We supply equipment to fire and rescue services, and need a four-wheeled, remote-driven assistance robot to go into rubble and unsafe buildings ahead of people.
It looks, listens, speaks and carries small loads, and crews will move it by van.

1. Volume: 25 robots a year.
2. Size: at most 1,050 mm long, 750 mm wide for doorways, and 800 mm high. Ground clearance at least 70 mm.
3. Mass: at most 65 kg without load, so that four people can carry it.
4. Payload: 30 kg in a 300 x 200 mm box, strapped down.
5. Driving: 1.6 m/s on the flat, a 25% slope with full load, and turning on the spot on dry concrete.
6. Safety: it must stop and hold the 25% slope when power or radio is lost. Stop controls are needed on the robot and by radio.
7. Recovery: a dead robot must roll when released by hand, and take a recovery line.
8. Main camera: continuous pan at 60°/s; tilt from 10° below level to straight up at 45°/s. The driver also needs fixed views ahead and behind, a light ahead, and two-way speech.
9. Overhead contact: a broad flat slab lying across the robot must not touch the main camera. Whatever guards it must take 250 N sideways at its top.
10. Running time: two hours at a mean 200 W, from a 24 V supply. The battery must be exchangeable on site without tools.
11. Environment: dust, rain and hosing down afterwards. Drive, supply and electronics protected to IP65.
12. Maker: a small sheet-metal and machining shop. It has no budget for moulds, and its tumbler takes only small plates, so edges on large sheets cost hand labour.

## Design

## What the slope, the turn and the load ask

I allow 57 kg for the robot, so 87 kg loaded, or 853 N.

- A 25% slope (14°) pulls back with 853 × 0.243 = 207 N.
- Turning on the spot drags the tyres sideways. With friction at 0.8, a 622 mm wheelbase and a 540 mm track, the upper bound is 0.8 × 853 × 0.311 / 0.54 = 393 N a side. On a 130 mm tyre radius that is 51 N·m. The tyres also slip along their rolling direction, so I expect nearer 34 N·m.
- On rubble, two diagonal wheels may carry everything: about 430 N each.

The turn, not the slope, sizes the drive.

## Choices that set the layout

| Question | Chosen | Alternative, and why it loses |
|---|---|---|
| Steering | Speed difference between the sides | Steered front wheels cannot turn on the spot, and need room to swing |
| Drive | One gearmotor a side, chained to both wheels | Four motors of half the power: a wheel gripping alone gets half the side's torque |
| Body | One sealed tub | An open frame with sealed boxes has more seals and catches rubble |
| Main camera | Under a fixed dome | An exposed head needs two moving seals |
| Overhead guard | Four posts | A hoop crosses the upward view |

There is no suspension. A wheel may leave the ground, but the chains still drive the other wheel on that side.

## Two long motors in a narrow tub

The 68 mm tyres leave 472 mm between them. The tub takes 450 mm, which leaves 11 mm a side. Each gearmotor with brake and encoder is 258 mm long, and the inner walls stand 332 mm apart. Two cannot lie end to end, so they lie side by side, 106 mm between axes.

Each 500 W motor gives 1.36 N·m rated. Through 20:1, sprockets of 17 and 25 teeth and 90% efficiency, that is 36 N·m a side, with 60 N·m peak. The peak covers the 51 N·m turn. Speed is 3,500 / 20 × 17/25 = 119 rpm, or 1.6 m/s.

If one axle takes the whole peak, its chain pulls 60 / 0.038 = 1,600 N. The gearbox shaft is rated for 2,400 N. An idler takes up each chain's slack. The short chain's idler stands on a welded box bracket, because its chain runs further from the inner wall.

Too much thrust lifts the front wheels. I put the loaded centre of mass 318 mm high and 235 mm ahead of the rear axle, so they lift at 853 × 235 / 318 = 630 N, or 611 N on the 25% slope. The driver therefore limits the signed sum of both motor currents to 48 A, or 554 N of thrust. With only about a tenth to spare, the centre must be measured first. Peak torque serves turning only.

## Wheels through a sealed wall

The chains run in a 52 mm bay between inner and side wall. Each axle has a bearing in both walls, 61 mm between centres, and the wheel's plane lies 45 mm outside the outer one. At 430 N the wheel bends the 20 mm axle at the outer bearing with 19 N·m. Sideways drag in a turn, 0.8 × 430 = 340 N on a 130 mm radius, can add 44 N·m. Together that is 81 MPa, against a yield of 600 MPa; chain pull, notches, shocks and fatigue must still be worked in. The inner bearing floats, because welded walls stray. Both holes are bored in line after welding. A greased labyrinth, a lip seal and an O-ring close the exit.

## Lid, hood and load

The deck closes the tub on a foam gasket, squeezed from 3 to 2 mm at 20 metal limiters. Above it stands a hood on four coned feet. One foot is set back 30 mm, so the hood fits one way round. Four toggle latches hold it.

The load lies on a rubber mat behind the dome, between stops 202 mm apart with strap eyes. As a strip between the hood's side folds, the 2 mm roof sees about 64 MPa under 294 N (147 N × 58 mm on a section of 133 mm³). The sheet yields at about 160 MPa, so jolts above 2.5 g could bend it. A rib below the front of the bed helps; its share must be worked out.

## Seeing out, and keeping slabs off

The camera's tilt axis passes through the dome's centre, so from level upward the lens looks squarely through the plastic. A slip ring allows continuous pan. At full current the stepper holds 0.12 × 72/18 = 0.48 N·m. I count on 0.2 N·m in motion, against a need of a few hundredths for a head of about 0.4 kg. The tilt servo peaks at 0.9 N·m. Even if the 95 g camera hung 30 mm off its axis, it would need only 0.03 N·m.

The posts reach 700 mm and the dome 610 mm, so a slab across the tips clears it by 90 mm. The posts, the upper ends of their braces and the aerial hide narrow strips of the view. The roof's front corners lie 307 mm ahead of the tilt axis and 108 mm to either side, so looking 10° down past them takes √(307² + 108²) × tan 10° = 57 mm of height. The axis therefore stands 66 mm over the roof. At 26 mm, the roof would hide all ahead that is more than 5° below level, and the dome's clamp ring all below about 8° to the sides; at 66 mm the ring hides only what lies below about 28°. The drive camera sees the ground that the roof still hides. The whole pan head stands high with the axis, which keeps the camera's fork short, but the dome needs a 61 mm skirt. A stock dome with so tall a skirt must still be found. Behind, the rear load stop hides a strip below about 7°, and a load that rises more than 66 mm over the roof hides the level view. The rear camera covers both.

## Power that fails safe

A 25.6 V, 20 Ah pack feeds an 80 A fuse, an isolator, a contactor and the motor driver. Two stop buttons and a radio stop lie in series. They break both feed and return of the contactor and brake coils. The spring brakes hold 1 × 20 × 25/17 = 29 N·m a side, or 450 N together. A knob at the rear lifts both by cable.

The sealed tub gets no cooling air, so soft pads under driver and computer pass heat to its floor. How warm it gets in two hours is still to be calculated. The battery's leads follow one inner wall, and the brake release's cables and contact lead the other. None run in the chain bays. One 12-pole plug serves the hood. Service loops let hood and deck lift before anything is unplugged.

## Making 25 without moulds

| Pieces | Material | Process and what it asks |
|---|---|---|
| Tub, guard, deck, covers, hood, tray | Aluminium 5052-H32 | Laser and brake; tabs locate the inner walls; large blanks brushed before folding |
| Posts | Aluminium 6061-T6 | Laser-cut plate, edges chamfered |
| Axles | Stainless steel 420 | Turned from hardened and tempered bar; seats ground |
| Axle spacers, idler feet | Stainless steel 304 | Turned |
| Hubs | Aluminium 7075-T6 | Turned, keyway broached |
| Bearing housings, pan spindle, dome ring | Aluminium 6061-T6 | Turned; axle bearing seat and pilot in one chucking |
| Camera can, wheel discs | Aluminium 3003-H14 | Spun over simple mandrels |
| Nose, sensor panel, camera fork, cradle, shroud | PA12 | Powder printed |
| Pan gear; pinion | Acetal; brass | Turned and hobbed |
| Gaskets | Closed-cell foam | Cut from sheet |

Gearmotors, chains, sprockets, bearings, tyres with rims, battery, electronics other than the safety board, cameras, dome and latches are bought.

## Assembly and getting back in

1. Press nuts into the single sheets, weld the tub, bore it and coat it.
2. Slide each axle in from outside through its sprocket, then close it with the inner bearing.
3. Fit gearmotors and idlers. Join the chains through the 332 x 90 mm side windows, and cover these.
4. Fit tray, electronics, wheels and deck. Fuse and battery go in through the deck hatch.
5. Build the hood on the bench, plug it in and latch it.

For a battery change, the load comes off, then the hood, then eight thumb screws.

## Against the brief

| Need | Verdict |
|---|---|
| 25 a year | Open: no moulds if a stock dome is found; hand hours on large edges not yet counted |
| Size | Met: 914 x 652 x 700 mm |
| Clearance | Met: 80 mm |
| Mass | To be weighed: estimate 57 kg, above my own 50 kg budget |
| Payload | Box fits, with 331 mm between the rear posts; roof to be load-tested |
| Speed, slope | Slope met by calculation: 554 N against 207 N; speed open: 1.62 m/s on an unloaded tyre, so measure it and regear if short |
| Turn on the spot | To be tested; above 36 N·m only for short spells |
| Stop and hold | Holding met by calculation, 450 N against 207 N; stop circuit to be tested |
| Recovery | Hand release and two 20 mm rear eyes fitted; rolling and pull to be tested |
| Camera motion and other views | Pan met: 60°/s is 40 rpm at the stepper; tilt drawn from -10° to 90°, its 45°/s to be confirmed in the servo's data; view to 10° under level ahead and to the sides met by calculation, 66 mm against 57 mm, but a dome with a 61 mm skirt must still be found; behind, a strip below about 7°, and the level view too over a tall load, is left to the rear camera, if the buyer agrees; drive and rear cameras, lamp and intercom fitted |
| Slab, 250 N | Clearance met; strength to be tested |
| Two hours | Met new and warm: 512 Wh / 200 W = 2.6 h; if cold or age takes over 22%, a larger pack is needed |
| Battery without tools | Met: latches, thumb screws, coupling rings |
| IP65 | To be tested; the hood is an open cover, so its units are sealed singly |

For the 250 N push, the post just above its upper arm sees 250 × 0.293 = 73 N·m, or 76 MPa, against a yield of about 240 MPa. The thin arms below are the weaker place, so they need their own sum before release, and the pull test must include them and the brace.

Three more weak spots stay open. The printed nose stands 32 mm ahead of the tyres and meets a wall first: it needs a bumper. There is no front tow eye: the buyer must say if one is needed. The long chain wraps its idler by only about 19° when new, under one tooth pitch: a plain roller or shoe must replace it.

design.py (build123d, millimetres) builds the pieces and their assembly, and ends with product, the parts list, where each made piece names the folder of its shop programs. Its other words: bodies: what moves as one, the first standing still; joins: how the copies of a body hold; joints: a tree, each at 0 in the pose drawn; holds_by: the pair that keeps a setting, or hand, or load; stops: copies that meet at the end of a range; couples: gears, screws, belts and cables; rolls: how it runs on the floor; cables: drawn only; order: each copy with the way it comes from, and how far; show: about six seconds of the product at work; along: threaded on before the wire is fixed; carries: the load of its use; yearly: how many are made in a year; spec: the ratings, loads, sizes and flows of such a product; drives: what moves each axis; tools: tool points with their payload. Part 1 of 4:

FILE: design.py
"""A four-wheel, skid-steered assistance robot with a latched sensor hood and a pan-tilt camera dome. The front is -y."""
import math

from build123d import *


# Wheels
TYRE_D, TYRE_W, TRACK = 260, 68, 540
BEAD_D, RIM_D, RIM_W, RIM_WEB = 165, 186, 60, 4
TREAD_BLOCKS, TREAD_GROOVES = 48, (-16, 0, 16)
DISC_D, DISC_H, DISC_T, DISC_FLAT, DISC_CROWN, DISC_R = 180, 21, 1.5, 28, 6, 12
SHORT_SPAN, LONG_SPAN = 258, 364  # motor to either axle of its side
AXLE_Y = (SHORT_SPAN + LONG_SPAN) / 2
MOTOR_Y = SHORT_SPAN - AXLE_Y

# Tub: heights from its underside
CLEARANCE, TUB_W, TUB_L, TUB_H = 80, 450, 774, 145
TUB_T, TUB_R, CHIN_L, CHIN_H = 3, 4, 47, 25
LIP, LIP_INSET, MITRE_GAP, BEND_RELIEF = 28, 18, 0.3, 1.6  # seat of the gasket
AXLE_Z, MOTOR_Z = TYRE_D / 2 - CLEARANCE, 60
WALL_X, WALL_T, WALL_TABS, TAB_L, TAB_PLAY = 166, 4, (-250, 0, 250), 30, 0.2  # inner walls, tabbed into the floor
IDLER_AT, IDLER_TRAVEL, IDLER_SLOT = (-82, 180), (60, 104), 11  # from the motor; an idler takes up one pitch of its chain
BRACKET_W, BRACKET_H, BRACKET_TAB_Z, BOLT_WAY = 52, 128, 40, 24  # carries the short chain's idler; the bolt's head passes the wall behind it
WINDOW, WINDOW_Z, WINDOW_GRID = (332, 90), 72, (4, 2)  # into each chain bay, between the tyres
COVER_LAP, COVER_SCREW_LINE, COVER_R = 21, 11, 8  # of the side covers and the battery's hatch, from their openings
CLIP_Y, CLIP_Z = (-225, 70, 225), 106
GUARD_BAY, SWITCH_Z = 80, 92  # each switch has a bay of the guard to itself
PANEL = {"release": (-GUARD_BAY, SWITCH_Z), "isolator": (0, SWITCH_Z), "charge": (GUARD_BAY, SWITCH_Z), "vent": (-GUARD_BAY, 54)}  # rear wall
PANEL_D = {"release": 22.3, "isolator": 22.3, "charge": 20.3, "vent": 12.3}
ISOLATOR_STUD = 14  # from its middle; the main fuse sits on one
GUARD_W, GUARD_OUT, GUARD_Z, GUARD_H, FIN_TAB = 244, 50, 30, 104, 20  # round the rear wall's switches, and 15 beyond them
TOW_EYE, TOW_EYE_AT = 20, (28, 32)

# Deck and latches
GASKET_T, GASKET_GAP, DECK_T, DECK_R, APRON_H = 3, 2, 3, 8, 125
DECK_Z, LIMITER, LIMITER_HOLE = CLEARANCE + TUB_H + GASKET_GAP, (5.3, 10, GASKET_GAP), 9.7
SIDE_SCREWS = [(TUB_W / 2 - LIP_INSET, 112 * k) for k in range(-3, 4)]
END_SCREWS = [(120 * k, end * (TUB_L / 2 - LIP_INSET)) for end in (-1, 1) for k in (-1, 0, 1)]
DECK_SCREWS = [(side * x, side * y) for side in (1, -1) for x, y in SIDE_SCREWS] + END_SCREWS
LATCH_X, LATCH_Z, LATCH_PITCH, LATCH_REACH, KEEPER_STEP, KEEPER_HOLES = 145, 200, 23, 52, 9, (65, 77)
LATCH_HOLES = [side * LATCH_X + k * LATCH_PITCH / 2 for side in (1, -1) for k in (1, -1)]
FOOT_D, FOOT_H, FOOT_PIN, FOOT_TIP, FOOT_PIN_H, FOOT_BORE, FOOT_SEAT = 32, 18, 20, 11, 14, 9, 12
FOOT_X, FOOT_Y, FOOT_KEY = 144, 344, 30  # one foot stands back, so that the hood seats one way round only
FEET = [(FOOT_X, FOOT_KEY - FOOT_Y), (-FOOT_X, -FOOT_Y), (FOOT_X, FOOT_Y), (-FOOT_X, FOOT_Y)]
HATCH, HATCH_Y, HATCH_GRID = (262, 208), 200, (3, 3)  # over the battery
SOCKET, SOCKET_D = (-60, -185), 24

# Hood: heights from its lower edge
HOOD_Z = DECK_Z + DECK_T + FOOT_H
HOOD_H, HOOD_TOP, HOOD_T, HOOD_R, HOOD_FLANGE, KNEE, EAVE = 216, 216, 2, 2, 38, 38, 1
SIDE_LEAN, END_LEAN = 15, 28
HOOD_FRONT = -TUB_L / 2 - DECK_T - KEEPER_STEP
HOOD_REAR, REAR_LEAN = TUB_L / 2 + KEEPER_STEP, 10
BROW = HOOD_H - 3
ARCH_W, ARCH_H = 228, 18
NOSE_SLOPE, NOSE_APEX, NOSE_T, NOSE_PAD = 47, 223, 2.5, 10
NOSE_W_TOP, NOSE_W_TIP, NOSE_W_ROOT = 208, 194, 232
NOSE_LOW_SCREWS = [(-84, 28), (84, 28)]
NOSE_HIGH_SCREWS, NOSE_HOLE, EYE_WINDOW, LAMP_WAY = [(-18, 130), (18, 130)], 5, (104, 44), 31
DRIVER_WAYS = {111: (126, 20), 53: (70, 18)}  # behind the nose, for the driver of the front posts' screws
GROMMET_HOLE, GROMMET_D, GROMMET_BARB, GROMMET_BORE = 16, 20, 18, 8
FACIA_W, FACIA_TOP, FACIA_END, FACIA_T, FACIA_SINK, FACIA_FOOT_W, FACIA_FOOT_L = 80, 70, 248, 3, 1, 126, 11
FACIA_SCREWS = [(-32, -77), (32, -77), (-56, -242.5), (56, -242.5)]
EYE_S, EYE_D, EYE_BALL, EYE_PCD = 109, 68, 52, 61
POCKET_Z, POCKET_H, POCKET_BACK, POCKET_MOUTH, POCKET_W, POCKET_BACK_W = 49, 32, -4, -62, 56, 28
LAMP_W, LAMP_H, LAMP_L, LAMP_PITCH = 22, 26, 10, 16
INTERCOM_AT, INTERCOM_PITCH = 75, 64  # rear wall of the hood
REAR_EYE_AT, REAR_EYE_D, REAR_EYE_FLAT, REAR_EYE_L, REAR_EYE_DIP = 146, 22, 10, 30, 25  # above the intercom; it looks so many degrees down
STOP_D, REAR_STOP_AT, SIDE_STOP_AT = 22, (-76, 130), (-190, 150)  # on the rear wall, and on the left side ahead of the dome: both clear of load and strap
AERIAL_AT, AERIAL_D = (-72, 343), 16  # on the roof behind the dome
BED_Y, BED_L, MAT, LOAD_STOP, STRAP_SLOT, STOP_TABS = 209, 202, (200, 200, 2), (100, 26), (30, 6), (-30, 30)  # takes a 300 x 200 Euro box

# Posts: flat bars set diagonally, whose two arms reach into the hood
POST_X, POST_FRONT, POST_REAR, POST_Z, POST_ANGLE = 184, -345, 235, 270, 45
POST_W, POST_T, POST_H, POST_TIP, POST_BEVEL = 40, 12, 430, 14, 46
ARM_H, ARM_Z = 18, (63, 114)
ARM_L, ARM_HOLES, ARM_SLOT = 126, (-95, -117), (27, 22)
BRACE_T, BRACE_R, BRACE_H, BRACE_FRONT, BRACE_REAR, BRACE_TAB, BRACE_HOLES = 4, 5, 24, 262, 30, (-24, 17), (-9, 8)
RIB_W, RIB_T, RIB_Z, LOW_WAY, HIGH_WAY = 170, 4, 25, 41, 192
RIB_WAYS = {"data": (-19, LOW_WAY), "wiring": (60, LOW_WAY), "right aerial": (50, HIGH_WAY), "left aerial": (-50, HIGH_WAY),
            "rear camera": (-48, LOW_WAY)}
ROUTER_Z, ROUTER_PITCH = 124, (112, 56)
DIAGONAL = math.cos(math.radians(POST_ANGLE))
RIB_SETBACK = POST_X - RIB_W / 2 - POST_T * DIAGONAL

# Dome: heights from the top of the hood
DOME_D, DOME_T, DOME_Z, DOME_FLANGE = 160, 2.4, 66, 176  # so high that the camera sees 10 degrees down past the roof's front corners
RING_D, RING_H, RING_LIP, RING_PCD, RING_SCREWS = 200, 11, 3.3, 188, 6
SHROUD_D, SHROUD_W, SHROUD_T, SHROUD_SLOT, SHROUD_PITCH = 132, 106, 2, 52, 118  # the slot passes the zoom camera's widest view, 60 degrees
CAN_D, CAN_T, CAN_R, CAN_DEPTH, DOME_GASKET_T = 150, 2, 4, 87, 5
# Pan and tilt head
PAN_PLATE_Z, PAN_PLATE_D, PAN_PLATE_PCD, PAN_PCD, PAN_HOUSING_D, PAN_HOUSING_H, PAN_PILOT = -30, 140, 124, 35, 46, 21, 27
PAN_BEARING, PAN_BEARING_Z, SPINDLE_BORE = (15, 24, 5), (4, 16), 8
HEAD_D, HEAD_H, HEAD_PCD, HEAD_PILOT = 40, 6, 30, 16
MODULE, GEAR_TEETH, PINION_TEETH, GEAR_W, GEAR_H, BACKLASH = 1, 72, 18, 6, 7, 0.08
PINION_HUB, PINION_H, PINION_BORE, PINION_SCREW_Z = 14, 26, 5, 7
PAN_CENTRES = MODULE * (GEAR_TEETH + PINION_TEETH) / 2
STEPPER_W, STEPPER_L, STEPPER_PITCH, STEPPER_PILOT, MESH_SETTING = 35, 38, 26, 22, 1
CONTROLLER_Y, CONTROLLER_PITCH = -41, 40
FAN, FAN_X, FAN_PITCH, FAN_WAY = (40, 40, 20), -45, 32, 35
HOME_X, HOME_SENSOR, HOME_GAP, MAGNET = 50, (8, 50), 2, (6, 3)
PAN_HOUSING_Z = PAN_PLATE_Z + TUB_T
HEAD_Z = PAN_HOUSING_Z + PAN_HOUSING_H + 1
GEAR_Z = HEAD_Z + HEAD_H
FORK_Z, FORK_T, CHEEK_W = GEAR_Z + GEAR_H, 5, 26
CAMERA, CAMERA_PITCH = (30, 58, 38), 16
CRADLE_W, CRADLE_L, CRADLE_T, HORN_T, HORN_PCD = 40, 28, 3, 3, 12
SERVO, SERVO_END, SERVO_HOLES = (22, 20, 34), 9.5, [(y, z) for y in (-7, 7) for z in (6, -21)]
SERVO_BACK = CRADLE_W / 2 + HORN_T + SERVO[0]
TILT_BEARING, TILT_SEAT, PIVOT_T = (3, 10, 4), 10.05, 6  # 623, bonded in a reamed seat

# Drive train: places along the axle are measured from the robot's middle
BEARING, SEAL, KEY, HUB_KEY, KEYWAY_DEPTH, HUB_KEYWAY = (20, 42, 12), (28, 38, 7), (6, 6, 22), (6, 6, 28), 3.5, 12.8  # 6004; form AS; DIN 6885 A
INNER_BEARING, FLOAT = (17, 40, 12), 3  # 6203, so that the sprocket passes its seat; it floats by more than the welded walls stray
SEAT_D, INNER_SEAT_D, SLIDE_D, SPINDLE_D = 20.01, 17.01, 19.98, 15.005  # k6 and k5 under the bearings; a sliding fit for sprocket and hub
HOUSING_SEAT, FLOATING_SEAT, PAN_SEAT = BEARING[1] - 0.02, INNER_BEARING[1] + 0.02, PAN_BEARING[1] - 0.01  # N7, H7 and M7
PAN_SLIP_SEAT = PAN_BEARING[1] + 0.02  # G7: the upper pan bearing comes on the spindle, and slides in
INNER_BEARING_X, INNER_SPACER_L, SPROCKET_L, SPACER_L, SPACER_D = 158, 10, 25, 14, 25
END_WASHER = (8.4, 23, 4)  # DIN 6340: thick and hard, as it bridges the bore that it clamps
SPROCKET_X = INNER_BEARING_X + INNER_BEARING[2] + INNER_SPACER_L
OUTER_BEARING_X = SPROCKET_X + SPROCKET_L + SPACER_L
COLLAR_X, COLLAR_L = OUTER_BEARING_X + BEARING[2], 11
HUB_X, HUB_L, HUB_BOSS, HUB_D, HUB_FLANGE, HUB_PILOT, HUB_PCD = COLLAR_X + COLLAR_L, 40, 36, 84, 12, 40, 62
HUB_FACE = TRACK / 2 - RIM_WEB / 2 - HUB_X
AXLE_X, AXLE_THREAD, AXLE_THREAD_L, AXLE_NOSE = INNER_BEARING_X + 1, 16, 30, 12
DISC_X = TRACK / 2 + RIM_W / 2
AXLE_L = DISC_X + DISC_H - AXLE_X
KEY_X = (SPROCKET_X + SPROCKET_L / 2, HUB_X + 3 + HUB_KEY[2] / 2)
OUTER_D, OUTER_T, OUTER_PILOT, OUTER_IN, OUTER_NOSE, OUTER_OUT, OUTER_PCD = 96, 7, 64, 11, 48, 27, 84
LABYRINTH = 0.5  # the housing's nose reaches over the hub; the gap is packed with grease
CLIP_D, CLIP_GROOVE, CLIP_T = 44.5, 1.85, 1.75  # DIN 472 42
O_RING, O_GROOVE_W, O_GROOVE_H = (68, 2), 2.8, 1.5
INNER_D, INNER_T, INNER_PILOT, INNER_OUT, INNER_PCD, INNER_HOLE = 80, 13, 52, 5, 68, 5.8
REDUCER, REDUCER_PILOT, REDUCER_PCD, REDUCTION = (90, 84), 60, 76, 20
MOTOR, BRAKE, ENCODER, MOTOR_BOX, TAIL_GLAND = (88, 114), (80, 38), (58, 22), 21, (-18, 45)
LEVER, LEVER_PIVOT, LEVER_ARM, LEVER_ROOM, BOWDEN_D, RELEASE_TRAVEL = (10, 42, 3), 30, 32, 12, 5, 7  # hand release of a brake
PITCH, ROLLER_D, TOOTH_W, TOOTH_H = 9.525, 6.35, 5.3, 1.75  # ISO 06B
MOTOR_TEETH, AXLE_TEETH, IDLER_TEETH, MOTOR_HUB, AXLE_HUB = 17, 25, 18, 40, 45
LINK_H, LINK_INSIDE, LINK_T, SHORT_LINKS, LONG_LINKS = 8.2, 5.72, 1.3, 76, 98
LONG_X, SHORT_X = SPROCKET_X + TOOTH_W / 2, SPROCKET_X + SPROCKET_L - TOOTH_W / 2  # the chains' planes
IDLER_RING, IDLER_BOLT_L, IDLER_FOOT_D = (10, 16, 10), 35, 30  # the inner ring of its 6200 stands 0.5 proud on each side
IDLER_FOOT_L, BRACKET_OUT = LONG_X - IDLER_RING[2] / 2 - WALL_X - WALL_T, SHORT_X - LONG_X

# Battery and electronics
BATTERY, BATTERY_Y, PAD, PAD_GAP, BATTERY_PLAY = (250, 165, 115), 185, (236, 50, 4), 3, 1
POWER_PORT, CHARGE_PORT, GRIP, GRIP_BAR = (-70, 56), (70, 56), (100, 70, 28), (20, 8)  # all on the pack's top, under the hatch
TRAY_WINDOW = (220, 40)
TRAY_W, TRAY_LIP, TRAY_EAR, STRAP_W, STRAP_L, STUD_PITCH = 282, 25, 40, 60, 240, (262, 110)
RESISTOR, RESISTOR_Z, RESISTOR_PITCH = (200, 50, 22), 62, 216  # on the tub's front wall, which cools it
RESISTOR_POSTS, RESISTOR_POST = [(-26, 0), (-15, 0), (24, 0)], (8, 6)  # go, return and the thermal switch's plug
PLATE, PLATE_Y, PLATE_Z, PLATE_PITCH, MIDDLE_STUDS = (282, 226, 4), -223, TUB_T + GASKET_GAP, (264, 204), ((116, 0), (0, 13))
HEAT_PAD, COOLED, PLATE_WINDOW = (80, 80, 2.5), ("driver", "computer"), (56, 70)  # each pad passes 9 W/K to the floor, which is masked from paint there
UNITS = {"driver": ((0, 63), (88, 68)), "contactor": ((100, 63), (0, 60)), "fuses": ((102, -45), (0, 78)),
         "converter": ((-94, 63), (40, 73)), "computer": ((-76, -45), (76, 89))}  # middle on the plate, pitch of the screws
BOARD, BOARD_R, BOARD_AT, BOARD_PITCH, BOARD_Z = (84, 96, 1.6), 3, (24, -45), (74, 86), 12
BOARD_PLUGS = {"supply": (22, -38), "stop": (-20, 38), "right brake": (-6.5, 38), "left brake": (7, 38), "contactor": (20.5, 38),
               "lamp": (-32, 18), "release": (-32, 28), "precharge": (34, 28), "can in": (-20, -38), "can out": (-3, -38)}

CLEAR = {2: 2.4, 3: 3.4, 4: 4.5, 5: 5.5, 6: 6.6, 8: 9}
CLINCH = {4: (5.4, 7.9, 2), 5: (6.4, 8.7, 2)}  # shank, body, height
BLIND_SHANK, BLIND_H, BLIND_THREAD = 1.4, 9.8, 7.1  # closed press nuts, wherever the tub's skin is pierced
STANDOFF = {3: 4.2}
PILOT_PLAY, BORED_PLAY = 0.5, 0.1  # of a pilot in a laser-cut hole, and in a bored one
EDGE_BREAK = 0.3  # of cut edges that a hand meets: flat plates are chamfered, small ones tumbled, and large blanks brushed before they are folded
UP, DOWN = (Align.CENTER, Align.CENTER, Align.MIN), (Align.CENTER, Align.CENTER, Align.MAX)


def tan(angle):
    return math.tan(math.radians(angle))


def polar(radius, angle):
    return radius * math.cos(math.radians(angle)), radius * math.sin(math.radians(angle))


def circle(diameter, count, first=0):
    return [polar(diameter / 2, first + 360 * k / count) for k in range(count)]


def grid(pitch, middle=(0, 0)):
    return sorted({(middle[0] + a * pitch[0] / 2, middle[1] + b * pitch[1] / 2) for a in (-1, 1) for b in (-1, 1)})


def round_opening(size, counts):
    """The screws of a cover, evenly spaced round its opening."""
    steps = [[round((length + 2 * COVER_SCREW_LINE) * (k / (count - 1) - 0.5)) for k in range(count)] for length, count in zip(size, counts)]
    return [(x, y) for x in steps[0] for y in steps[1] if abs(x) > size[0] / 2 or abs(y) > size[1] / 2]


def beside(points, gap):
    """The line that runs at a distance to the left of the given one."""
    points = [Vector(p) for p in points]
    lefts = [Vector(a.Y - b.Y, b.X - a.X).normalized() for a, b in zip(points, points[1:])]
    return [p + (m + n) * gap / (1 + m.dot(n)) for p, m, n in zip(points, [lefts[0], *lefts], [*lefts, lefts[-1]])]


def outline(plane, points, radius=0, corners=None):
    """A polygon whose corners, or the numbered ones, are rounded."""
    with BuildSketch(plane) as sketch:
        Polygon(*points, align=None)
        for k in (corners or range(len(points))) if radius else ():
            fillet(sketch.vertices().sort_by_distance(Vector(points[k]))[0], radius)
    return sketch.sketch


def bent(plane, points, thickness, radius):
    """Bent sheet seen end-on; the metal lies to the left of the points."""
    face, back = [Vector(p) for p in points], beside(points, thickness)
    with BuildSketch(plane) as sketch:
        Polygon(*face, *back[::-1], align=None)
        for before, here, after, behind in zip(face, face[1:], face[2:], back[1:]):
            left = (here - before).cross(after - here).Z > 0
            fillet(sketch.vertices().sort_by_distance(here)[0], radius + thickness * left)
            fillet(sketch.vertices().sort_by_distance(behind)[0], radius + thickness * (not left))
    return sketch.sketch


def broken(corners):
    """Corners (diameter, z, chamfer) of a turned contour as points (diameter, z)."""
    spots, points = [Vector(c[0] / 2, c[1]) for c in corners], []
    for k, corner in enumerate(corners):
        ways = [(spots[n % len(spots)] - spots[k]).normalized() * corner[2] for n in (k - 1, k + 1)] if corner[2:] else [Vector()]
        points += [(round(2 * (spots[k] + way).X, 3), round((spots[k] + way).Y, 3)) for way in ways]
    return points


def turned(corners):
    """The half section of a round piece about z."""
    return outline(Plane.XZ, [(d / 2, z) for d, z in broken(corners)])


def groove(inner, outer, z, width):
    """A turned groove in the piece in hand."""
    revolve(turned([(inner, z), (outer, z), (outer, z + width), (inner, z + width)]), mode=Mode.SUBTRACT)


def holes(plane, points, diameter, depth):
    """Holes that enter the piece in hand at the plane."""
    with Locations(*[plane * Pos(*p) for p in points]):
        Cylinder(diameter / 2, depth, align=DOWN, mode=Mode.SUBTRACT)


def bosses(plane, points, diameter, height):
    with Locations(*[plane * Pos(*p) for p in points]):
        Cylinder(diameter / 2, height, align=UP)


def blocks(plane, points, size, mode=Mode.ADD):
    with Locations(*[plane * Pos(*p) for p in points]):
        Box(*size, align=UP, mode=mode)


def windows(plane, points, size, depth, radius=0):
    """Rectangular openings that enter the piece in hand at the plane."""
    with BuildSketch(plane) as sketch, Locations(*points):
        RectangleRounded(*size, radius) if radius else Rectangle(*size)
    extrude(sketch.sketch, -depth, mode=Mode.SUBTRACT)


def break_edges(part, thickness, size, below=math.inf):
    """The outline and the cut-outs of the sheet in hand, on both of its faces, up to a height; round holes are drawn as cut."""
    faces = {}
    for face in part.faces():
        for edge in face.edges():
            faces.setdefault(edge, []).append(face)
    rims = [edge for edge, pair in faces.items() if not edge.is_closed and abs(edge.length - thickness) > 0.01 and (edge @ 0.5).Z < below
            and pair[0].normal_at(edge @ 0.5).dot(pair[-1].normal_at(edge @ 0.5)) < 0.5]
    chamfer(rims, size)


def level(z):
    return Plane.XY.offset(z)


def underside(z):
    """A plane that looks down; its y is -y."""
    return Plane((0, 0, z), (1, 0, 0), (0, 0, -1))


def half_width(z):
    """Of the hood's outer face."""
    return HOOD_TOP / 2 + (HOOD_H - z) * tan(SIDE_LEAN)


def inner_half_width(z):
    return half_width(z) - HOOD_T * math.hypot(1, tan(SIDE_LEAN))


def pitch_radius(teeth):
    return PITCH / 2 / math.sin(math.pi / teeth)


def chain_run(span, links, idler_at):
    """The pins of the chain from the motor to the axle at that span, the idler that presses its upper run down, and the angles of the axle's sprocket and the idler."""
    motor, axle, step = (0j, pitch_radius(MOTOR_TEETH)), (complex(span, AXLE_Z - MOTOR_Z), pitch_radius(AXLE_TEETH)), math.tau / MOTOR_TEETH
    ray = lambda angle: complex(math.cos(angle), math.sin(angle))
    bearing = lambda v: math.atan2(v.imag, v.real)

    def lay(height):
        wheels = [motor, *[axle, (complex(idler_at, height), -pitch_radius(IDLER_TEETH))][::1 if span > 0 else -1], motor]
        start = step * (MOTOR_TEETH // 2) * (span > 0)
        leaves = [bearing(b - a) - math.acos((r - s) / abs(b - a)) for (a, r), (b, s) in zip(wheels, wheels[1:])]
        path = [c + r * ray(a + (b - a) % math.copysign(math.tau, r) * k / 200) for (c, r), a, b in zip(wheels, [start, *leaves], [*leaves, start + step / 2]) for k in range(201)]
        pins = [path[0]]
        for a, b in zip(path, path[1:]):
            while abs(b - pins[-1]) >= PITCH:
                way = (b - a) / abs(b - a)
                off = (pins[-1] - a) / way
                pins.append(a + way * (off.real + math.sqrt(PITCH ** 2 - off.imag ** 2)))
        return pins

    low, high = (z - MOTOR_Z for z in IDLER_TRAVEL)
    for _ in range(20):
        height = (low + high) / 2
        pins = lay(height)
        tight = len(pins) > links and (pins[links] / pins[0]).imag <= 0
        low, high = (height, high) if tight else (low, height)
    pins, idler = lay(low)[:links], complex(idler_at, low)
    seated, meshed = max(pins, key=lambda p: p.real * span) - axle[0], min((p - idler for p in pins), key=abs)
    return [(p.real, p.imag) for p in pins], (idler.real, idler.imag), math.degrees(bearing(seated)) % (360 / AXLE_TEETH), math.degrees(bearing(meshed))


def hood_slope(lean):
    """The outer face of one of the hood's ends, from its knee."""
    return Plane((0, 0, KNEE), (1, 0, 0), (0, -1, tan(lean)))


SHORT_RUN, LONG_RUN = chain_run(-SHORT_SPAN, SHORT_LINKS, IDLER_AT[0]), chain_run(LONG_SPAN, LONG_LINKS, IDLER_AT[1])
TUB_SECTION = [(-TUB_L / 2 + LIP, TUB_H), (-TUB_L / 2, TUB_H), (-TUB_L / 2, CHIN_H), (-TUB_L / 2 + CHIN_L, 0)]
TUB_SECTION += [(-y, z) for y, z in TUB_SECTION[::-1]]
TUB_BEND = TUB_R + TUB_T
LIP_ROOT = TUB_H - TUB_BEND - BEND_RELIEF - 1  # above it the reliefs and mitres are welded shut and dressed
OUTER_SCREWS, INNER_SCREWS, REDUCER_SCREWS = circle(OUTER_PCD, 4, 45), circle(INNER_PCD, 3, 90), circle(REDUCER_PCD, 4, 45)
COVER_SCREWS, HATCH_SCREWS = round_opening(WINDOW, WINDOW_GRID), round_opening(HATCH, HATCH_GRID)
TAB_SLOT, FIN_SLOT = (WALL_T + 2 * TAB_PLAY, TAB_L + 2 * TAB_PLAY), (TUB_T + 2 * TAB_PLAY, FIN_TAB + 2 * TAB_PLAY)
FINS, PLATE_STUDS = grid((GUARD_BAY, 0), (0, GUARD_OUT / 2)), grid(PLATE_PITCH) + grid(*MIDDLE_STUDS)
FRONT_WALL, REAR_WALL = Plane.XZ.offset(TUB_L / 2), Plane((0, TUB_L / 2, 0), (-1, 0, 0), (0, 1, 0))
END_SLOPE, REAR_SLOPE = hood_slope(END_LEAN), hood_slope(REAR_LEAN)
SIDE_STOP = Plane((-half_width(SIDE_STOP_AT[1]), *SIDE_STOP_AT), (0, -1, 0), (-1, 0, tan(SIDE_LEAN)))
NOSE_TOP = ((NOSE_APEX - KNEE) * tan(END_LEAN), NOSE_APEX)
NOSE_TIP = NOSE_TOP[0] - (NOSE_APEX - KNEE) / tan(NOSE_SLOPE)
NOSE_FACE = Plane((0, *NOSE_TOP), (1, 0, 0), (0, -tan(NOSE_SLOPE), 1))
FACIA_FRONT, FACIA_BACK = NOSE_FACE.offset(-FACIA_SINK), NOSE_FACE.offset(-FACIA_SINK - FACIA_T)
EYE_SCREWS = circle(EYE_PCD, 3, 90)
LAMP_WALL = Plane((0, POCKET_BACK, POCKET_Z + POCKET_H / 2), (1, 0, 0), (0, -1, 0))


# The tub

def mitre_cut(side, end, keep):
    """Plan of what one wall loses at a top corner, where two lips meet in a mitre."""
    x, y, gap = TUB_W / 2 - TUB_BEND, TUB_L / 2 - TUB_BEND, MITRE_GAP
    points = [(x + LIP, y), (x, y), (x - LIP, y - LIP), (x + LIP, y - LIP)] if keep == "end" else [(x, y), (x, y - gap), (x - LIP, y - gap - LIP), (x - LIP, y)]
    return outline(level(TUB_H - TUB_BEND), [(side * a, end * b) for a, b in points])


def make_tub_floor(edge=EDGE_BREAK):
    with BuildPart() as part:
        extrude(bent(Plane.YZ, TUB_SECTION, TUB_T, TUB_R), TUB_W / 2 - TUB_T, both=True)
        for side, end in grid((2, 2)):
            extrude(mitre_cut(side, end, "end"), TUB_BEND, dir=(0, 0, 1), mode=Mode.SUBTRACT)
        holes(level(TUB_H), END_SCREWS, CLINCH[5][0], TUB_T)
        holes(level(TUB_T), [(x, PLATE_Y + y) for x, y in PLATE_STUDS], 5, TUB_T)
        holes(level(TUB_T), grid(STUD_PITCH, (0, BATTERY_Y)), 5, TUB_T)
        windows(level(TUB_T), [(side * (WALL_X + WALL_T / 2), y) for side in (1, -1) for y in WALL_TABS], TAB_SLOT, TUB_T)
        windows(REAR_WALL, grid((GUARD_W - WALL_T, 0), (0, GUARD_Z + GUARD_H / 2)), TAB_SLOT, TUB_T)
        holes(FRONT_WALL, grid((RESISTOR_PITCH, 0), (0, RESISTOR_Z)), 5, TUB_T)
        for wall in (FRONT_WALL, REAR_WALL):
            holes(wall, [(x, LATCH_Z - CLEARANCE) for x in LATCH_HOLES], CLINCH[4][0], TUB_T)
        for name, (x, z) in PANEL.items():  # each fitting brings its own sealing washer
            holes(REAR_WALL, [(-x, z)], PANEL_D[name], TUB_T)
        if edge:
            break_edges(part, TUB_T, edge, LIP_ROOT)
    return part.part


def make_side_wall(edge=EDGE_BREAK):  # an ear beside each end of the lip closes the tub's corner
    face, fold = Plane.YZ.offset(TUB_W / 2), TUB_L - 2 * (TUB_BEND + MITRE_GAP)
    with BuildPart() as part:
        extrude(outline(face, TUB_SECTION[1:-1], TUB_BEND), TUB_T, dir=(-1, 0, 0))
        windows(face, [(0, TUB_H)], (fold + 2 * BEND_RELIEF, 2 * (TUB_BEND + 1)), TUB_T)
        extrude(bent(Plane.XZ, [(TUB_W / 2, TUB_H - LIP), (TUB_W / 2, TUB_H), (TUB_W / 2 - LIP, TUB_H)], TUB_T, TUB_R), fold / 2, both=True)
        for end in (-1, 1):
            extrude(mitre_cut(1, end, "side"), TUB_BEND, dir=(0, 0, 1), mode=Mode.SUBTRACT)
            holes(face, [(end * AXLE_Y, AXLE_Z)], OUTER_PILOT, TUB_T)  # bored in line after welding
            holes(face, [(end * AXLE_Y + y, AXLE_Z + z) for y, z in OUTER_SCREWS], CLINCH[5][0], TUB_T)
        holes(level(TUB_H), SIDE_SCREWS, CLINCH[5][0], TUB_T)
        windows(face, [(0, WINDOW_Z)], WINDOW, TUB_T, COVER_R)
        holes(face, [(y, WINDOW_Z + z) for y, z in COVER_SCREWS], CLINCH[5][0], TUB_T)
        if edge:
            break_edges(part, TUB_T, edge, LIP_ROOT)
    return part.part


def cover_blank(opening, thickness):
    with BuildSketch() as sketch:
        RectangleRounded(*[length + 2 * COVER_LAP for length in opening], COVER_R)
    extrude(sketch.sketch, thickness)


def make_cover(opening, screws):
    with BuildPart() as part:
        cover_blank(opening, TUB_T)
        holes(level(TUB_T), screws, CLEAR[5], TUB_T)
    return part.part


def make_cover_gasket(opening, screws):  # closed-cell EPDM, stuck to its cover and squeezed by a third, down to the limiters that it holds
    with BuildPart() as part:
        cover_blank(opening, GASKET_T)
        windows(level(GASKET_T), [(0, 0)], opening, GASKET_T, COVER_R)
        holes(level(GASKET_T), screws, LIMITER_HOLE, GASKET_T)
    return part.part


def make_side_cover():
    return make_cover(WINDOW, COVER_SCREWS)


def make_side_gasket():
    return make_cover_gasket(WINDOW, COVER_SCREWS)


def make_battery_hatch():
    return make_cover(HATCH, HATCH_SCREWS)


def make_hatch_gasket():
    return make_cover_gasket(HATCH, HATCH_SCREWS)


def idler_slot(face, y, width, radius):
    windows(face, [(y, sum(IDLER_TRAVEL) / 2)], (width, IDLER_TRAVEL[1] - IDLER_TRAVEL[0] + width), WALL_T, radius)


def make_inner_wall():  # its top edge carries the deck beside the hood's feet; its ends stay so far under the lips that the tabs drop in
    face, top, step = Plane.YZ.offset(WALL_T), TUB_H + GASKET_GAP, TUB_L / 2 - LIP - TUB_T
    floor, end = [(p.X, p.Y) for p in beside(TUB_SECTION, TUB_T)[2:-2]], TUB_H - 2 * TUB_T - 1
    shoulder = [(TUB_L / 2 - TUB_T, end), (step, end), (step, top)]
    with BuildPart() as part:
        extrude(outline(Plane.YZ, [*floor, *shoulder, *[(-y, z) for y, z in shoulder[::-1]]], TUB_R, (0, 1, 2, 3, 4, 9)), WALL_T, dir=(1, 0, 0))
        blocks(Plane.YZ, [(y, TUB_T) for y in WALL_TABS], (TAB_L, 2 * TUB_T, WALL_T))
        for y in (-AXLE_Y, AXLE_Y):
            holes(face, [(y, AXLE_Z)], INNER_PILOT, WALL_T)  # bored in line after welding
            holes(face, [(y + a, AXLE_Z + b) for a, b in INNER_SCREWS], CLINCH[5][0], WALL_T)
        holes(face, [(MOTOR_Y, MOTOR_Z)], REDUCER_PILOT + PILOT_PLAY, WALL_T)
        holes(face, [(MOTOR_Y + y, MOTOR_Z + z) for y, z in REDUCER_SCREWS], CLEAR[6], WALL_T)
        holes(face, [(y, CLIP_Z) for y in CLIP_Y], 4, WALL_T)
        idler_slot(face, MOTOR_Y + IDLER_AT[0], BOLT_WAY, 8)
        windows(face, grid((BRACKET_W - WALL_T, 0), (MOTOR_Y + IDLER_AT[0], BRACKET_TAB_Z)), TAB_SLOT, WALL_T)
        idler_slot(face, MOTOR_Y + IDLER_AT[1], IDLER_SLOT, 1)
    return part.part


def make_idler_bracket():  # a channel that stands on the floor and closes to a box with the inner wall
    half = BRACKET_W / 2
    with BuildPart() as part:
        extrude(bent(level(TUB_T), [(0, -half), (BRACKET_OUT, -half), (BRACKET_OUT, half), (0, half)], WALL_T, BRACE_R), BRACKET_H, dir=(0, 0, 1))
        blocks(Plane.YZ.offset(-WALL_T), grid((BRACKET_W - WALL_T, 0), (0, BRACKET_TAB_Z)), (WALL_T, TAB_L, WALL_T))
        idler_slot(Plane.YZ.offset(BRACKET_OUT), 0, IDLER_SLOT, 1)
    return part.part


def make_rear_guard():  # sill and cheeks of a frame whose plates all meet rubble edge on; each cheek has a tow eye
    half, top = GUARD_W / 2, GUARD_H - TUB_T
    with BuildPart() as part:
        extrude(bent(Plane.XZ, [(-half, top), (-half, 0), (half, 0), (half, top)], WALL_T, BRACE_R), GUARD_OUT, dir=(0, 1, 0))
        blocks(Plane.XZ, grid((GUARD_W - WALL_T, 0), (0, GUARD_H / 2)), (WALL_T, TAB_L, TUB_T))
        holes(Plane.YZ.offset(half), [TOW_EYE_AT], TOW_EYE, GUARD_W)
        windows(level(WALL_T), FINS, FIN_SLOT, WALL_T)
    return part.part


def make_guard_fin():  # carries a blow to the chin below and the lip above, where the rear wall is stiff
    height = GUARD_H - WALL_T - TUB_T
    with BuildPart() as part:
        Box(TUB_T, GUARD_OUT, height, align=UP)
        blocks(level(-TUB_T), [(0, 0)], (TUB_T, FIN_TAB, height + 2 * TUB_T))
    return part.part


def make_guard_roof():  # lies on the cheeks and the fins
    with BuildPart() as part:
        blocks(Plane.XY, [(0, GUARD_OUT / 2)], (GUARD_W, GUARD_OUT, TUB_T))
        fillet(part.edges().filter_by(Axis.Z).group_by(Axis.Y)[-1], TUB_T)
        windows(level(TUB_T), FINS, FIN_SLOT, TUB_T)
    return part.part


def make_deck(edge=EDGE_BREAK):
    front = -TUB_L / 2 - DECK_T
    with BuildPart() as part:
        extrude(bent(Plane.YZ, [(TUB_L / 2, DECK_T), (front, DECK_T), (front, DECK_T - APRON_H)], DECK_T, DECK_R), TUB_W / 2, both=True)
        fillet(part.edges().filter_by(Axis.Z).group_by(Axis.Y)[-1] + part.edges().filter_by(Axis.Y).group_by(Axis.Z)[0], DECK_T)
        holes(level(DECK_T), DECK_SCREWS, CLEAR[6], DECK_T)  # wide, for the welded tub
        holes(level(DECK_T), FEET + [(x, HATCH_Y + y) for x, y in HATCH_SCREWS], CLINCH[5][0], DECK_T)
        windows(level(DECK_T), [(0, HATCH_Y)], HATCH, DECK_T, COVER_R)
        holes(level(DECK_T), [SOCKET], SOCKET_D + 0.3, DECK_T)
        holes(Plane.XZ.offset(-front), [(x, LATCH_Z - DECK_Z) for x in LATCH_HOLES], CLEAR[6], DECK_T)
        if edge:
            break_edges(part, DECK_T, edge)
    return part.part


def make_deck_gasket():  # closed-cell EPDM, squeezed by a third, down to the limiters that it holds
    with BuildPart() as part:
        with BuildSketch():
            RectangleRounded(TUB_W - 2 * TUB_BEND, TUB_L - 2 * DECK_R, TUB_R)
            RectangleRounded(TUB_W - 2 * LIP, TUB_L - 2 * LIP, TUB_R, mode=Mode.SUBTRACT)
        extrude(amount=GASKET_T)
        holes(level(GASKET_T), DECK_SCREWS, LIMITER_HOLE, GASKET_T)
    return part.part


FOOT = [(CLEAR[5], 0), (FOOT_D, 0, 0.5), (FOOT_D, FOOT_H, 1), (FOOT_PIN, FOOT_H), (FOOT_PIN, FOOT_H + 2 * HOOD_T), (FOOT_TIP, FOOT_H + FOOT_PIN_H),
        (FOOT_BORE, FOOT_H + FOOT_PIN_H), (FOOT_BORE, FOOT_SEAT), (CLEAR[5], FOOT_SEAT)]


def make_hood_foot():  # its cone finds the hole in the hood's flange from 5 mm aside
    with BuildPart() as part:
        revolve(turned(FOOT))
    return part.part


def make_latch():
    with BuildPart() as part:
        with BuildSketch():
            RectangleRounded(LATCH_PITCH + 10, 28, 3)
        extrude(amount=1.5)
        holes(level(1.5), grid((LATCH_PITCH, 0)), CLEAR[4], 1.5)
        extrude(outline(Plane.YZ, [(12, 1), (12, 9), (4, 17), (-12, 17), (-34, 9), (-34, 6), (-12, 6), (-12, 1)], 1), 6.5, both=True)
        bosses(Plane.XZ, [(0, KEEPER_STEP + 4, 17 - LATCH_REACH)], 4, LATCH_REACH - 15)
        with BuildLine(level(KEEPER_STEP + 4)) as loop:
            FilletPolyline(*[(x, LATCH_REACH - y) for x, y in ((-10.5, 18), (10.5, 18), (10.5, 0), (-10.5, 0))], radius=3, close=True)
        with BuildSketch(Plane((0, LATCH_REACH, KEEPER_STEP + 4), z_dir=(1, 0, 0))):
            Circle(1.5)
        sweep(path=loop.wire())
    return part.part


def make_latch_keeper():
    seat = LATCH_REACH - 3
    with BuildPart() as part:
        extrude(bent(Plane.YZ, [(seat + 7, 8), (seat, 8), (seat, 0), (KEEPER_HOLES[1] + 5, 0)], 1.5, 2), 7, both=True)
        holes(level(1.5), [(0, y) for y in KEEPER_HOLES], CLEAR[4], 1.5)
    return part.part


# The drive train

def along_axle(x):
    return x - AXLE_X


THREAD_Z, RELIEF = along_axle(HUB_X + HUB_L - 5), (13, 4)  # the relief's floor is a full radius
AXLE = [(0, 0), (INNER_SEAT_D, 0, 0.8), (INNER_SEAT_D, INNER_BEARING[2]), (SLIDE_D, INNER_BEARING[2], 0.5),
        (SLIDE_D, along_axle(OUTER_BEARING_X) - 1), (SEAT_D, along_axle(OUTER_BEARING_X)),
        (SEAT_D, along_axle(COLLAR_X)), (SPACER_D, along_axle(COLLAR_X)), (SEAL[0], along_axle(COLLAR_X) + 2),
        (SEAL[0], along_axle(HUB_X), 0.5), (SLIDE_D, along_axle(HUB_X)), (SLIDE_D, THREAD_Z, 0.8),
        (AXLE_THREAD, THREAD_Z), (AXLE_THREAD, THREAD_Z + AXLE_THREAD_L, 1.5),
        (AXLE_NOSE, THREAD_Z + AXLE_THREAD_L), (AXLE_NOSE, AXLE_L, 0.5), (0, AXLE_L)]
AXLE_TAPS = {8: 18, 6: 14}


def keyway(z, radius, key=KEY):
    """A key's outline at the floor of its seat, on the +x side of a shaft."""
    with BuildSketch(Plane((radius - KEYWAY_DEPTH, 0, z), (0, 0, 1), (1, 0, 0))) as sketch:
        SlotOverall(key[2], key[0])
    return sketch.sketch


def tapped(plane, points, size, depth, pitch):
    """Blind tapped holes, drilled three pitches deeper."""
    holes(plane, points, size, depth)
    holes(plane, points, size - pitch, depth + 3 * pitch)


def keyed_bore(length):
    holes(level(length), [(0, 0)], BEARING[0], length)
    blocks(Plane.XY, [(HUB_KEYWAY / 2, 0)], (HUB_KEYWAY, KEY[0], length), Mode.SUBTRACT)


def make_axle():  # of hardened and tempered bar, 1.4021 +QT800, with a yield of 600 MPa at least; its collar is harder still, as the seal's track, and seats the hub
    with BuildPart() as part:
        revolve(turned(AXLE))
        with BuildSketch(Plane.XZ), Locations((RELIEF[0] / 2 + RELIEF[1], THREAD_Z + RELIEF[1] / 2)):
            SlotOverall(2 * RELIEF[1], RELIEF[1])
        revolve(mode=Mode.SUBTRACT)
        tapped(underside(0), [(0, 0)], 8, AXLE_TAPS[8], 1.2)
        tapped(level(AXLE_L), [(0, 0)], 6, AXLE_TAPS[6], 1)
        for x, key in zip(KEY_X, (KEY, HUB_KEY)):
            extrude(keyway(along_axle(x), BEARING[0] / 2, key), key[1], mode=Mode.SUBTRACT)
    return part.part


OUTER_SEAT = OUTER_BEARING_X - TUB_W / 2
SEAL_Z, HUB_ROOM = OUTER_SEAT + BEARING[2] + 0.5, HUB_X - TUB_W / 2 - 2 * LABYRINTH
OUTER_HOUSING = [(HOUSING_SEAT, -OUTER_IN, 0.8), (OUTER_PILOT - BORED_PLAY, -OUTER_IN, 1), (OUTER_PILOT - BORED_PLAY, 0), (OUTER_D, 0, 0.5),
                 (OUTER_D, OUTER_T, 1), (OUTER_NOSE, OUTER_T), (OUTER_NOSE, OUTER_OUT, 1.5),
                 (HUB_BOSS + 2 * LABYRINTH, OUTER_OUT, 0.5), (HUB_BOSS + 2 * LABYRINTH, HUB_ROOM), (SEAL[0] + 2, HUB_ROOM, 0.5), (SEAL[0] + 2, SEAL_Z + SEAL[2]),
                 (SEAL[1], SEAL_Z + SEAL[2]), (SEAL[1], OUTER_SEAT + BEARING[2], 0.5), (HOUSING_SEAT, OUTER_SEAT + BEARING[2])]


def make_outer_housing():
    with BuildPart() as part:
        revolve(turned(OUTER_HOUSING))
        holes(level(OUTER_SEAT), [(0, 0)], CLIP_D, CLIP_GROOVE)
        groove(sum(O_RING) - O_GROOVE_W, sum(O_RING) + O_GROOVE_W, 0, O_GROOVE_H)
        holes(level(OUTER_T), OUTER_SCREWS, CLEAR[5], OUTER_T)
    return part.part


INNER_FLOOR = INNER_BEARING_X - FLOAT - WALL_X
INNER_HOUSING = [(34, -INNER_T, 0.5), (INNER_D, -INNER_T, 1), (INNER_D, 0, 0.5), (INNER_PILOT - BORED_PLAY, 0), (INNER_PILOT - BORED_PLAY, INNER_OUT, 0.8),
                 (FLOATING_SEAT, INNER_OUT, 0.8), (FLOATING_SEAT, INNER_FLOOR), (34, INNER_FLOOR)]


def make_inner_housing():
    with BuildPart() as part:
        revolve(turned(INNER_HOUSING))
        holes(Plane.XY, INNER_SCREWS, INNER_HOLE, INNER_T)
    return part.part


def tube(bore, outside, length):
    return [(bore, 0, 0.3), (outside, 0, 0.3), (outside, length, 0.3), (bore, length, 0.3)]


SPACER, INNER_SPACER = (tube(BEARING[0] + 0.2, SPACER_D, length) for length in (SPACER_L, INNER_SPACER_L))


def make_axle_spacer():
    return make_round(SPACER)


def make_inner_spacer():
    return make_round(INNER_SPACER)


HUB = [(BEARING[0], 0, 0.6), (HUB_BOSS, 0, 0.8), (HUB_BOSS, HUB_FACE - HUB_FLANGE), (HUB_D, HUB_FACE - HUB_FLANGE, 0.8), (HUB_D, HUB_FACE, 0.8), (HUB_PILOT, HUB_FACE),
       (HUB_PILOT, HUB_L, 1), (BEARING[0], HUB_L, 0.6)]
HUB_BOLTS = circle(HUB_PCD, 4, 45)


def make_wheel_hub():  # its nut is tightened to 110 N m: 34 to 51 kN, and 450 MPa at most in the axle's relief; friction bears the drive's peak, and the key backs it up
    with BuildPart() as part:
        revolve(turned(HUB))
        keyed_bore(HUB_L)
        holes(level(HUB_FACE), HUB_BOLTS, 8, HUB_FLANGE)
    return part.part


def make_rim():
    half, seat = RIM_W / 2, BEAD_D - 6
    side = [(HUB_PILOT + 0.2, RIM_WEB / 2), (seat, RIM_WEB / 2), (seat, half, 2), (RIM_D, half, 1), (RIM_D, half - 3), (BEAD_D, half - 3)]
    with BuildPart() as part:
        revolve(turned(side + [(c[0], -c[1], *c[2:]) for c in side[::-1]]))
        holes(level(RIM_WEB / 2), HUB_BOLTS, CLEAR[8], RIM_WEB)
        bosses(Plane.YZ.offset(seat / 2 - 20), [(0, 14)], 8, 21)  # valve
    return part.part


def casing(inset):
    """The tyre's section, or a line so far inside it."""
    crown, bead, heel, half = TYRE_D / 2 - inset, BEAD_D / 2, RIM_W / 2 - 3 - inset, TYRE_W / 2 - inset
    with BuildSketch(Plane.XZ) as sketch:
        with BuildLine():
            Polyline((RIM_D / 2, -heel), (bead, -heel), (bead, heel), (RIM_D / 2, heel))
            for side in (-1, 1):
                ThreePointArc((RIM_D / 2, side * heel), (RIM_D / 2 + 17, side * half), (crown - 4 - inset / 3, side * (half - 8)))
            ThreePointArc((crown - 4 - inset / 3, 8 - half), (crown, 0), (crown - 4 - inset / 3, half - 8))
        make_face()
    return sketch.sketch


def make_tyre():
    crown, half = TYRE_D / 2, TYRE_W / 2
    sipe = [(crown + 1, half), (crown - 15, half), (crown - 7, half - 8), (crown - 3, half - 22)]
    with BuildPart() as cross_groove:
        extrude(outline(Plane.XZ, sipe + [(r, -z) for r, z in sipe[::-1]]), 1.5, both=True)
    with BuildPart() as part:
        revolve(casing(0))
        revolve(casing(7), mode=Mode.SUBTRACT)
        for z in TREAD_GROOVES:
            groove(TYRE_D - 9, TYRE_D + 2, z - 1.5, 3)
        with PolarLocations(0, TREAD_BLOCKS):
            add(cross_groove.part, mode=Mode.SUBTRACT)
    return part.part


DISC = [(CLEAR[6] / 2, DISC_H), (DISC_FLAT / 2, DISC_H), (DISC_D / 2 - DISC_T - 2, DISC_H - DISC_CROWN), (DISC_D / 2 - DISC_T, 0.2)]


def make_wheel_disc():
    with BuildPart() as part:
        revolve(bent(Plane.XZ, DISC, DISC_T, DISC_R))
    return part.part


def toothed_rim(z, teeth):
    flank = polar(ROLLER_D / 2 + 0.03, 118)
    with BuildSketch(level(z)) as sketch:
        Circle(pitch_radius(teeth) + TOOTH_H)
        with PolarLocations(pitch_radius(teeth), teeth):
            Circle(ROLLER_D / 2 + 0.03, mode=Mode.SUBTRACT)
            Polygon((flank[0], -flank[1]), (flank[0] + 4, -flank[1] - 4 * tan(28)), (flank[0] + 4, flank[1] + 4 * tan(28)), flank, align=None, mode=Mode.SUBTRACT)
    return sketch.sketch


def make_sprocket(teeth, hub, rims=(0,)):
    with BuildPart() as part:
        Cylinder(hub / 2, SPROCKET_L, align=UP)
        for z in rims:
            extrude(toothed_rim(z, teeth), TOOTH_W)
        keyed_bore(SPROCKET_L)
    return part.part

def make_chain(run):  # one solid, without its joining link
    pins = [Vector(p) for p in run[0]]
    links = list(zip(pins, pins[1:] + pins[:1]))
    with BuildPart() as part:
        bosses(level(-LINK_INSIDE / 2), run[0], ROLLER_D, LINK_INSIDE)
        for layer in (0, 1):
            with BuildSketch(level(LINK_INSIDE / 2 + layer * LINK_T), level(-LINK_INSIDE / 2 - (layer + 1) * LINK_T)):
                with Locations(*[Location((a + b) / 2, (0, 0, 1), math.degrees(math.atan2((b - a).Y, (b - a).X))) for a, b in links[layer::2]]):
                    SlotCenterToCenter(PITCH, LINK_H - 0.4 * layer)
            extrude(amount=LINK_T)
    return part.part


def make_idler():
    with BuildPart() as part:
        extrude(toothed_rim(-TOOTH_W / 2, IDLER_TEETH), TOOTH_W)
        Cylinder(17, IDLER_RING[2] - 1)
        Cylinder(IDLER_RING[1] / 2 + 0.3, IDLER_RING[2], mode=Mode.SUBTRACT)
    return part.part


IDLER_FOOT = [(IDLER_RING[0] + 0.2, 0, 0.3), (IDLER_FOOT_D, 0, 0.5), (IDLER_FOOT_D, IDLER_FOOT_L - 2, 1), (IDLER_RING[1], IDLER_FOOT_L - 2),
              (IDLER_RING[1], IDLER_FOOT_L, 0.3), (IDLER_RING[0] + 0.2, IDLER_FOOT_L, 0.3)]


def make_idler_foot():
    return make_round(IDLER_FOOT)


def make_idler_bolt():  # its square neck slides in the slot of wall or bracket and can't turn; the nut is tightened to 30 N m
    size = IDLER_RING[0]
    with BuildPart() as part:
        revolve(turned([(0, -5), (21, -5, 3.5), (21, 0), (size, 0), (size, IDLER_BOLT_L, 1), (0, IDLER_BOLT_L)]))
        Box(10.5, 10.5, WALL_T - 0.4, align=UP)
    return part.part


MOTOR_START, BRAKE_START, ENCODER_START = -REDUCER[1], -REDUCER[1] - MOTOR[1], -REDUCER[1] - MOTOR[1] - BRAKE[1]
SHAFT_END = SPROCKET_X + SPROCKET_L - 0.5 - WALL_X


def make_reducer():
    with BuildPart() as part:
        revolve(turned([(25.1, WALL_T), (REDUCER_PILOT - 0.05, WALL_T, 0.5), (REDUCER_PILOT - 0.05, 0), (REDUCER[0], 0, 1), (REDUCER[0], -20), (REDUCER[0] - 2, -20),
                        (REDUCER[0] - 2, -70), (REDUCER[0], -70), (REDUCER[0], -REDUCER[1]), (0, -REDUCER[1]), (0, -30), (25.1, -30)]))
        holes(Plane.XY, REDUCER_SCREWS, 6, 14)
    return part.part


def make_reducer_shaft():
    shoulder = SPROCKET_X - WALL_X
    with BuildPart() as part:
        revolve(turned([(0, -29.9), (25, -29.9), (25, shoulder), (SLIDE_D, shoulder), (SLIDE_D, SHAFT_END, 0.5), (0, SHAFT_END)]))
        extrude(keyway(KEY_X[0] - WALL_X, BEARING[0] / 2), KEY[1], mode=Mode.SUBTRACT)
        holes(level(SHAFT_END), [(0, 0)], 8, 18)
    return part.part


def make_motor():
    d, length = MOTOR
    with BuildPart() as part:
        revolve(turned([(0, 0), (d, 0, 2), (d, -14), (d - 2, -14), (d - 2, 22 - length), (d, 22 - length), (d, -length, 2), (0, -length)]))
        blocks(Plane.XZ, [(0, MOTOR_BOX - WALL_X - MOTOR_START, -d / 2 - 12)], (32, 32, 16))  # terminal box
    return part.part


def tail_can(size):
    """Of the brake or the encoder, with a gland for its lead."""
    revolve(turned([(0, 0), (size[0], 0, 1), (size[0], -size[1], 3), (0, -size[1])]))
    bosses(Plane.XZ.offset(-TAIL_GLAND[1]), [(TAIL_GLAND[0], -size[1] / 2)], 10, TAIL_GLAND[1])


def make_encoder():
    with BuildPart() as part:
        tail_can(ENCODER)
    return part.part


LEVER_AXIS = Pos(0, LEVER_PIVOT, -BRAKE[1] / 2)


def make_brake():  # its lever lifts it either way, so that a lug on each side takes the cable's sheath
    axis = Plane(LEVER_AXIS)
    with BuildPart() as part:
        tail_can(BRAKE)
        for z in (LEVER_ROOM, -LEVER_ROOM - LEVER[2]):
            blocks(axis.offset(z), [(0, LEVER[1] / 2 - 2)], (LEVER[0] + 4, LEVER[1] - 4, LEVER[2]))
        holes(level(0), [(0, LEVER_PIVOT + LEVER_ARM)], BOWDEN_D + 0.4, BRAKE[1])
        blocks(axis.offset(-5), [(0, 5)], (LEVER[0] + 0.2, 20, 10), Mode.SUBTRACT)
        holes(Plane.YZ.offset(9.1), [(LEVER_PIVOT, -BRAKE[1] / 2)], 4.08, 18.2)
    return part.part


def make_brake_lever():
    with BuildPart() as part:
        with Locations((0, LEVER[1] / 2 - 4)):
            Box(*LEVER)
        bosses(Plane.YZ.offset(-9), [(0, 0)], 4, 18)
    return part.part


def make_key(key):
    with BuildPart() as part:
        with BuildSketch():
            SlotOverall(key[2], key[0])
        extrude(amount=key[1])
    return part.part


def make_lip_seal():  # drawn as pressed in; the rubber's oversize and the garter spring are left out
    bore, outside, width = SEAL
    with BuildPart() as part:
        revolve(turned([(outside, 0, 0.4), (outside, width), (bore, width), (bore, width - 0.5), (bore + 2, width - 1.5), (bore, width - 3), (bore, width - 4),
                        (bore + 3, 1.5), (bore + 4, width - 2), (outside - 3, width - 2), (outside - 3, 0)]))
    return part.part


# Battery and electronics

def make_battery():  # it is lifted by the bar across the pocket in its top
    with BuildPart() as part:
        Box(*BATTERY, align=UP)
        fillet(part.edges(), 5)
        windows(BATTERY_FACE, [(0, 0)], GRIP[:2], GRIP[2], 8)
        blocks(BATTERY_FACE.offset(-GRIP_BAR[1]), [(0, 0)], (GRIP[0], *GRIP_BAR))
        bosses(BATTERY_FACE, [POWER_PORT], 30, 10)
        bosses(BATTERY_FACE, [CHARGE_PORT], 16, 8)
    return part.part


def make_main_fuse():
    with BuildPart() as part:
        Box(22, 22, 16, align=UP)
        chamfer(part.edges().filter_by(Axis.Z), 3)
        Cylinder(4, 28, align=UP)
        holes(underside(0), [(0, 0)], 8, 12)
    return part.part


BATTERY_Z, HATCH_Z = TUB_T + HOOD_T + PAD_GAP, DECK_Z + DECK_T + GASKET_GAP
BATTERY_FACE = level(BATTERY[2])
STRAP_H = HATCH_Z - CLEARANCE - BATTERY_Z - BATTERY[2] - PAD_GAP


def channel(plane, width, height):
    return bent(plane, [(-width / 2, height), (-width / 2, 0), (width / 2, 0), (width / 2, height)], HOOD_T, HOOD_R)


def make_battery_tray():  # a lip on each side holds the battery
    length, width = (size + 2 * (BATTERY_PLAY + HOOD_T) for size in BATTERY[:2])
    with BuildPart() as part:
        extrude(channel(Plane.YZ, width, TRAY_LIP), STRAP_L / 2, both=True)
        extrude(channel(Plane.XZ, length, TRAY_LIP), STRAP_W / 2, both=True)
        fillet(part.edges().filter_by(lambda e: abs(e.length - HOOD_T) < 0.01).group_by(Axis.Z)[-1], 4)
        with BuildSketch(), Locations(*grid((0, STUD_PITCH[1]))):
            RectangleRounded(TRAY_W, TRAY_EAR, 4)
        extrude(amount=HOOD_T)
        holes(level(HOOD_T), grid(STUD_PITCH), CLEAR[6], HOOD_T)
        windows(level(HOOD_T), [(0, 0)], TRAY_WINDOW, HOOD_T, 8)
    return part.part


def make_battery_strap():  # under the hatch, which it stiffens; its pad holds the battery down
    with BuildPart() as part:
        extrude(channel(Plane.YZ, STRAP_W, STRAP_H), STRAP_L / 2, both=True)
    return part.part


def make_battery_pad():
    with BuildPart() as part:
        with BuildSketch():
            RectangleRounded(*PAD[:2], 4)
        extrude(amount=PAD[2])
    return part.part


UNIT_SCREWS = [spot for middle, pitch in UNITS.values() for spot in grid(pitch, middle)]


def make_electronics_plate():  # its nuts squeeze the heat pads by a fifth, down to the spacers
    with BuildPart() as part:
        with BuildSketch():
            RectangleRounded(*PLATE[:2], 8)
        extrude(amount=PLATE[2])
        holes(level(PLATE[2]), PLATE_STUDS, CLEAR[6], PLATE[2])  # wide, for the welded tub
        windows(level(PLATE[2]), [BOARD_AT], PLATE_WINDOW, PLATE[2], 8)
        holes(level(PLATE[2]), UNIT_SCREWS, 4, PLATE[2])
        holes(level(PLATE[2]), grid(BOARD_PITCH, BOARD_AT), STANDOFF[3], PLATE[2])
    return part.part


def make_heat_pad():
    with BuildPart() as part:
        Box(*HEAT_PAD, align=DOWN)
    return part.part


UNIT_FOOT = 4
TERMINALS = {"driver": [(x, 30, 26) for x in (32, 21, 10, -10, -21, -32)] + [(x, 0, 26) for x in (9, -9)] + [(x, -32, 26) for x in (-32, -21, -10, 10, 21, 32)],
             "contactor": [(10, 0, 64), (-10, 0, 64), (0, -12, 56)],
             "fuses": [(12, 25, 26), (-12, 25, 26), (-12, -25, 26), (12, -25, 26)],
             "converter": [(18, -20, 30), (-18, -20, 30), (-18, 20, 30)],
             "computer": [(-32, 28, 40), (0, 28, 40), (32, 28, 40)]}


def unit_base(name, width, length, terminal):
    """The foot of an electrical unit, and its terminals."""
    Box(width, length, UNIT_FOOT, align=UP)
    holes(level(UNIT_FOOT), grid(UNITS[name][1]), CLEAR[4], UNIT_FOOT)
    for x, y, z in TERMINALS[name]:
        blocks(Plane.XY, [(x, y)], (*terminal, z))


def make_motor_driver():
    with BuildPart() as part:
        unit_base("driver", 100, 84, (9, 12))
        Box(76, 80, 16, align=UP)
        blocks(level(16), [(side * x, -1) for side in (-1, 1) for x in (21, 28, 35)], (2, 40, 10))
    return part.part


def make_brake_resistor():
    with BuildPart() as part:
        Box(*RESISTOR, align=UP)
        Box(RESISTOR_PITCH + 14, RESISTOR[1], TUB_T, align=UP)
        holes(level(TUB_T), grid((RESISTOR_PITCH, 0)), CLEAR[5], TUB_T)
        bosses(level(RESISTOR[2]), RESISTOR_POSTS, *RESISTOR_POST)
    return part.part
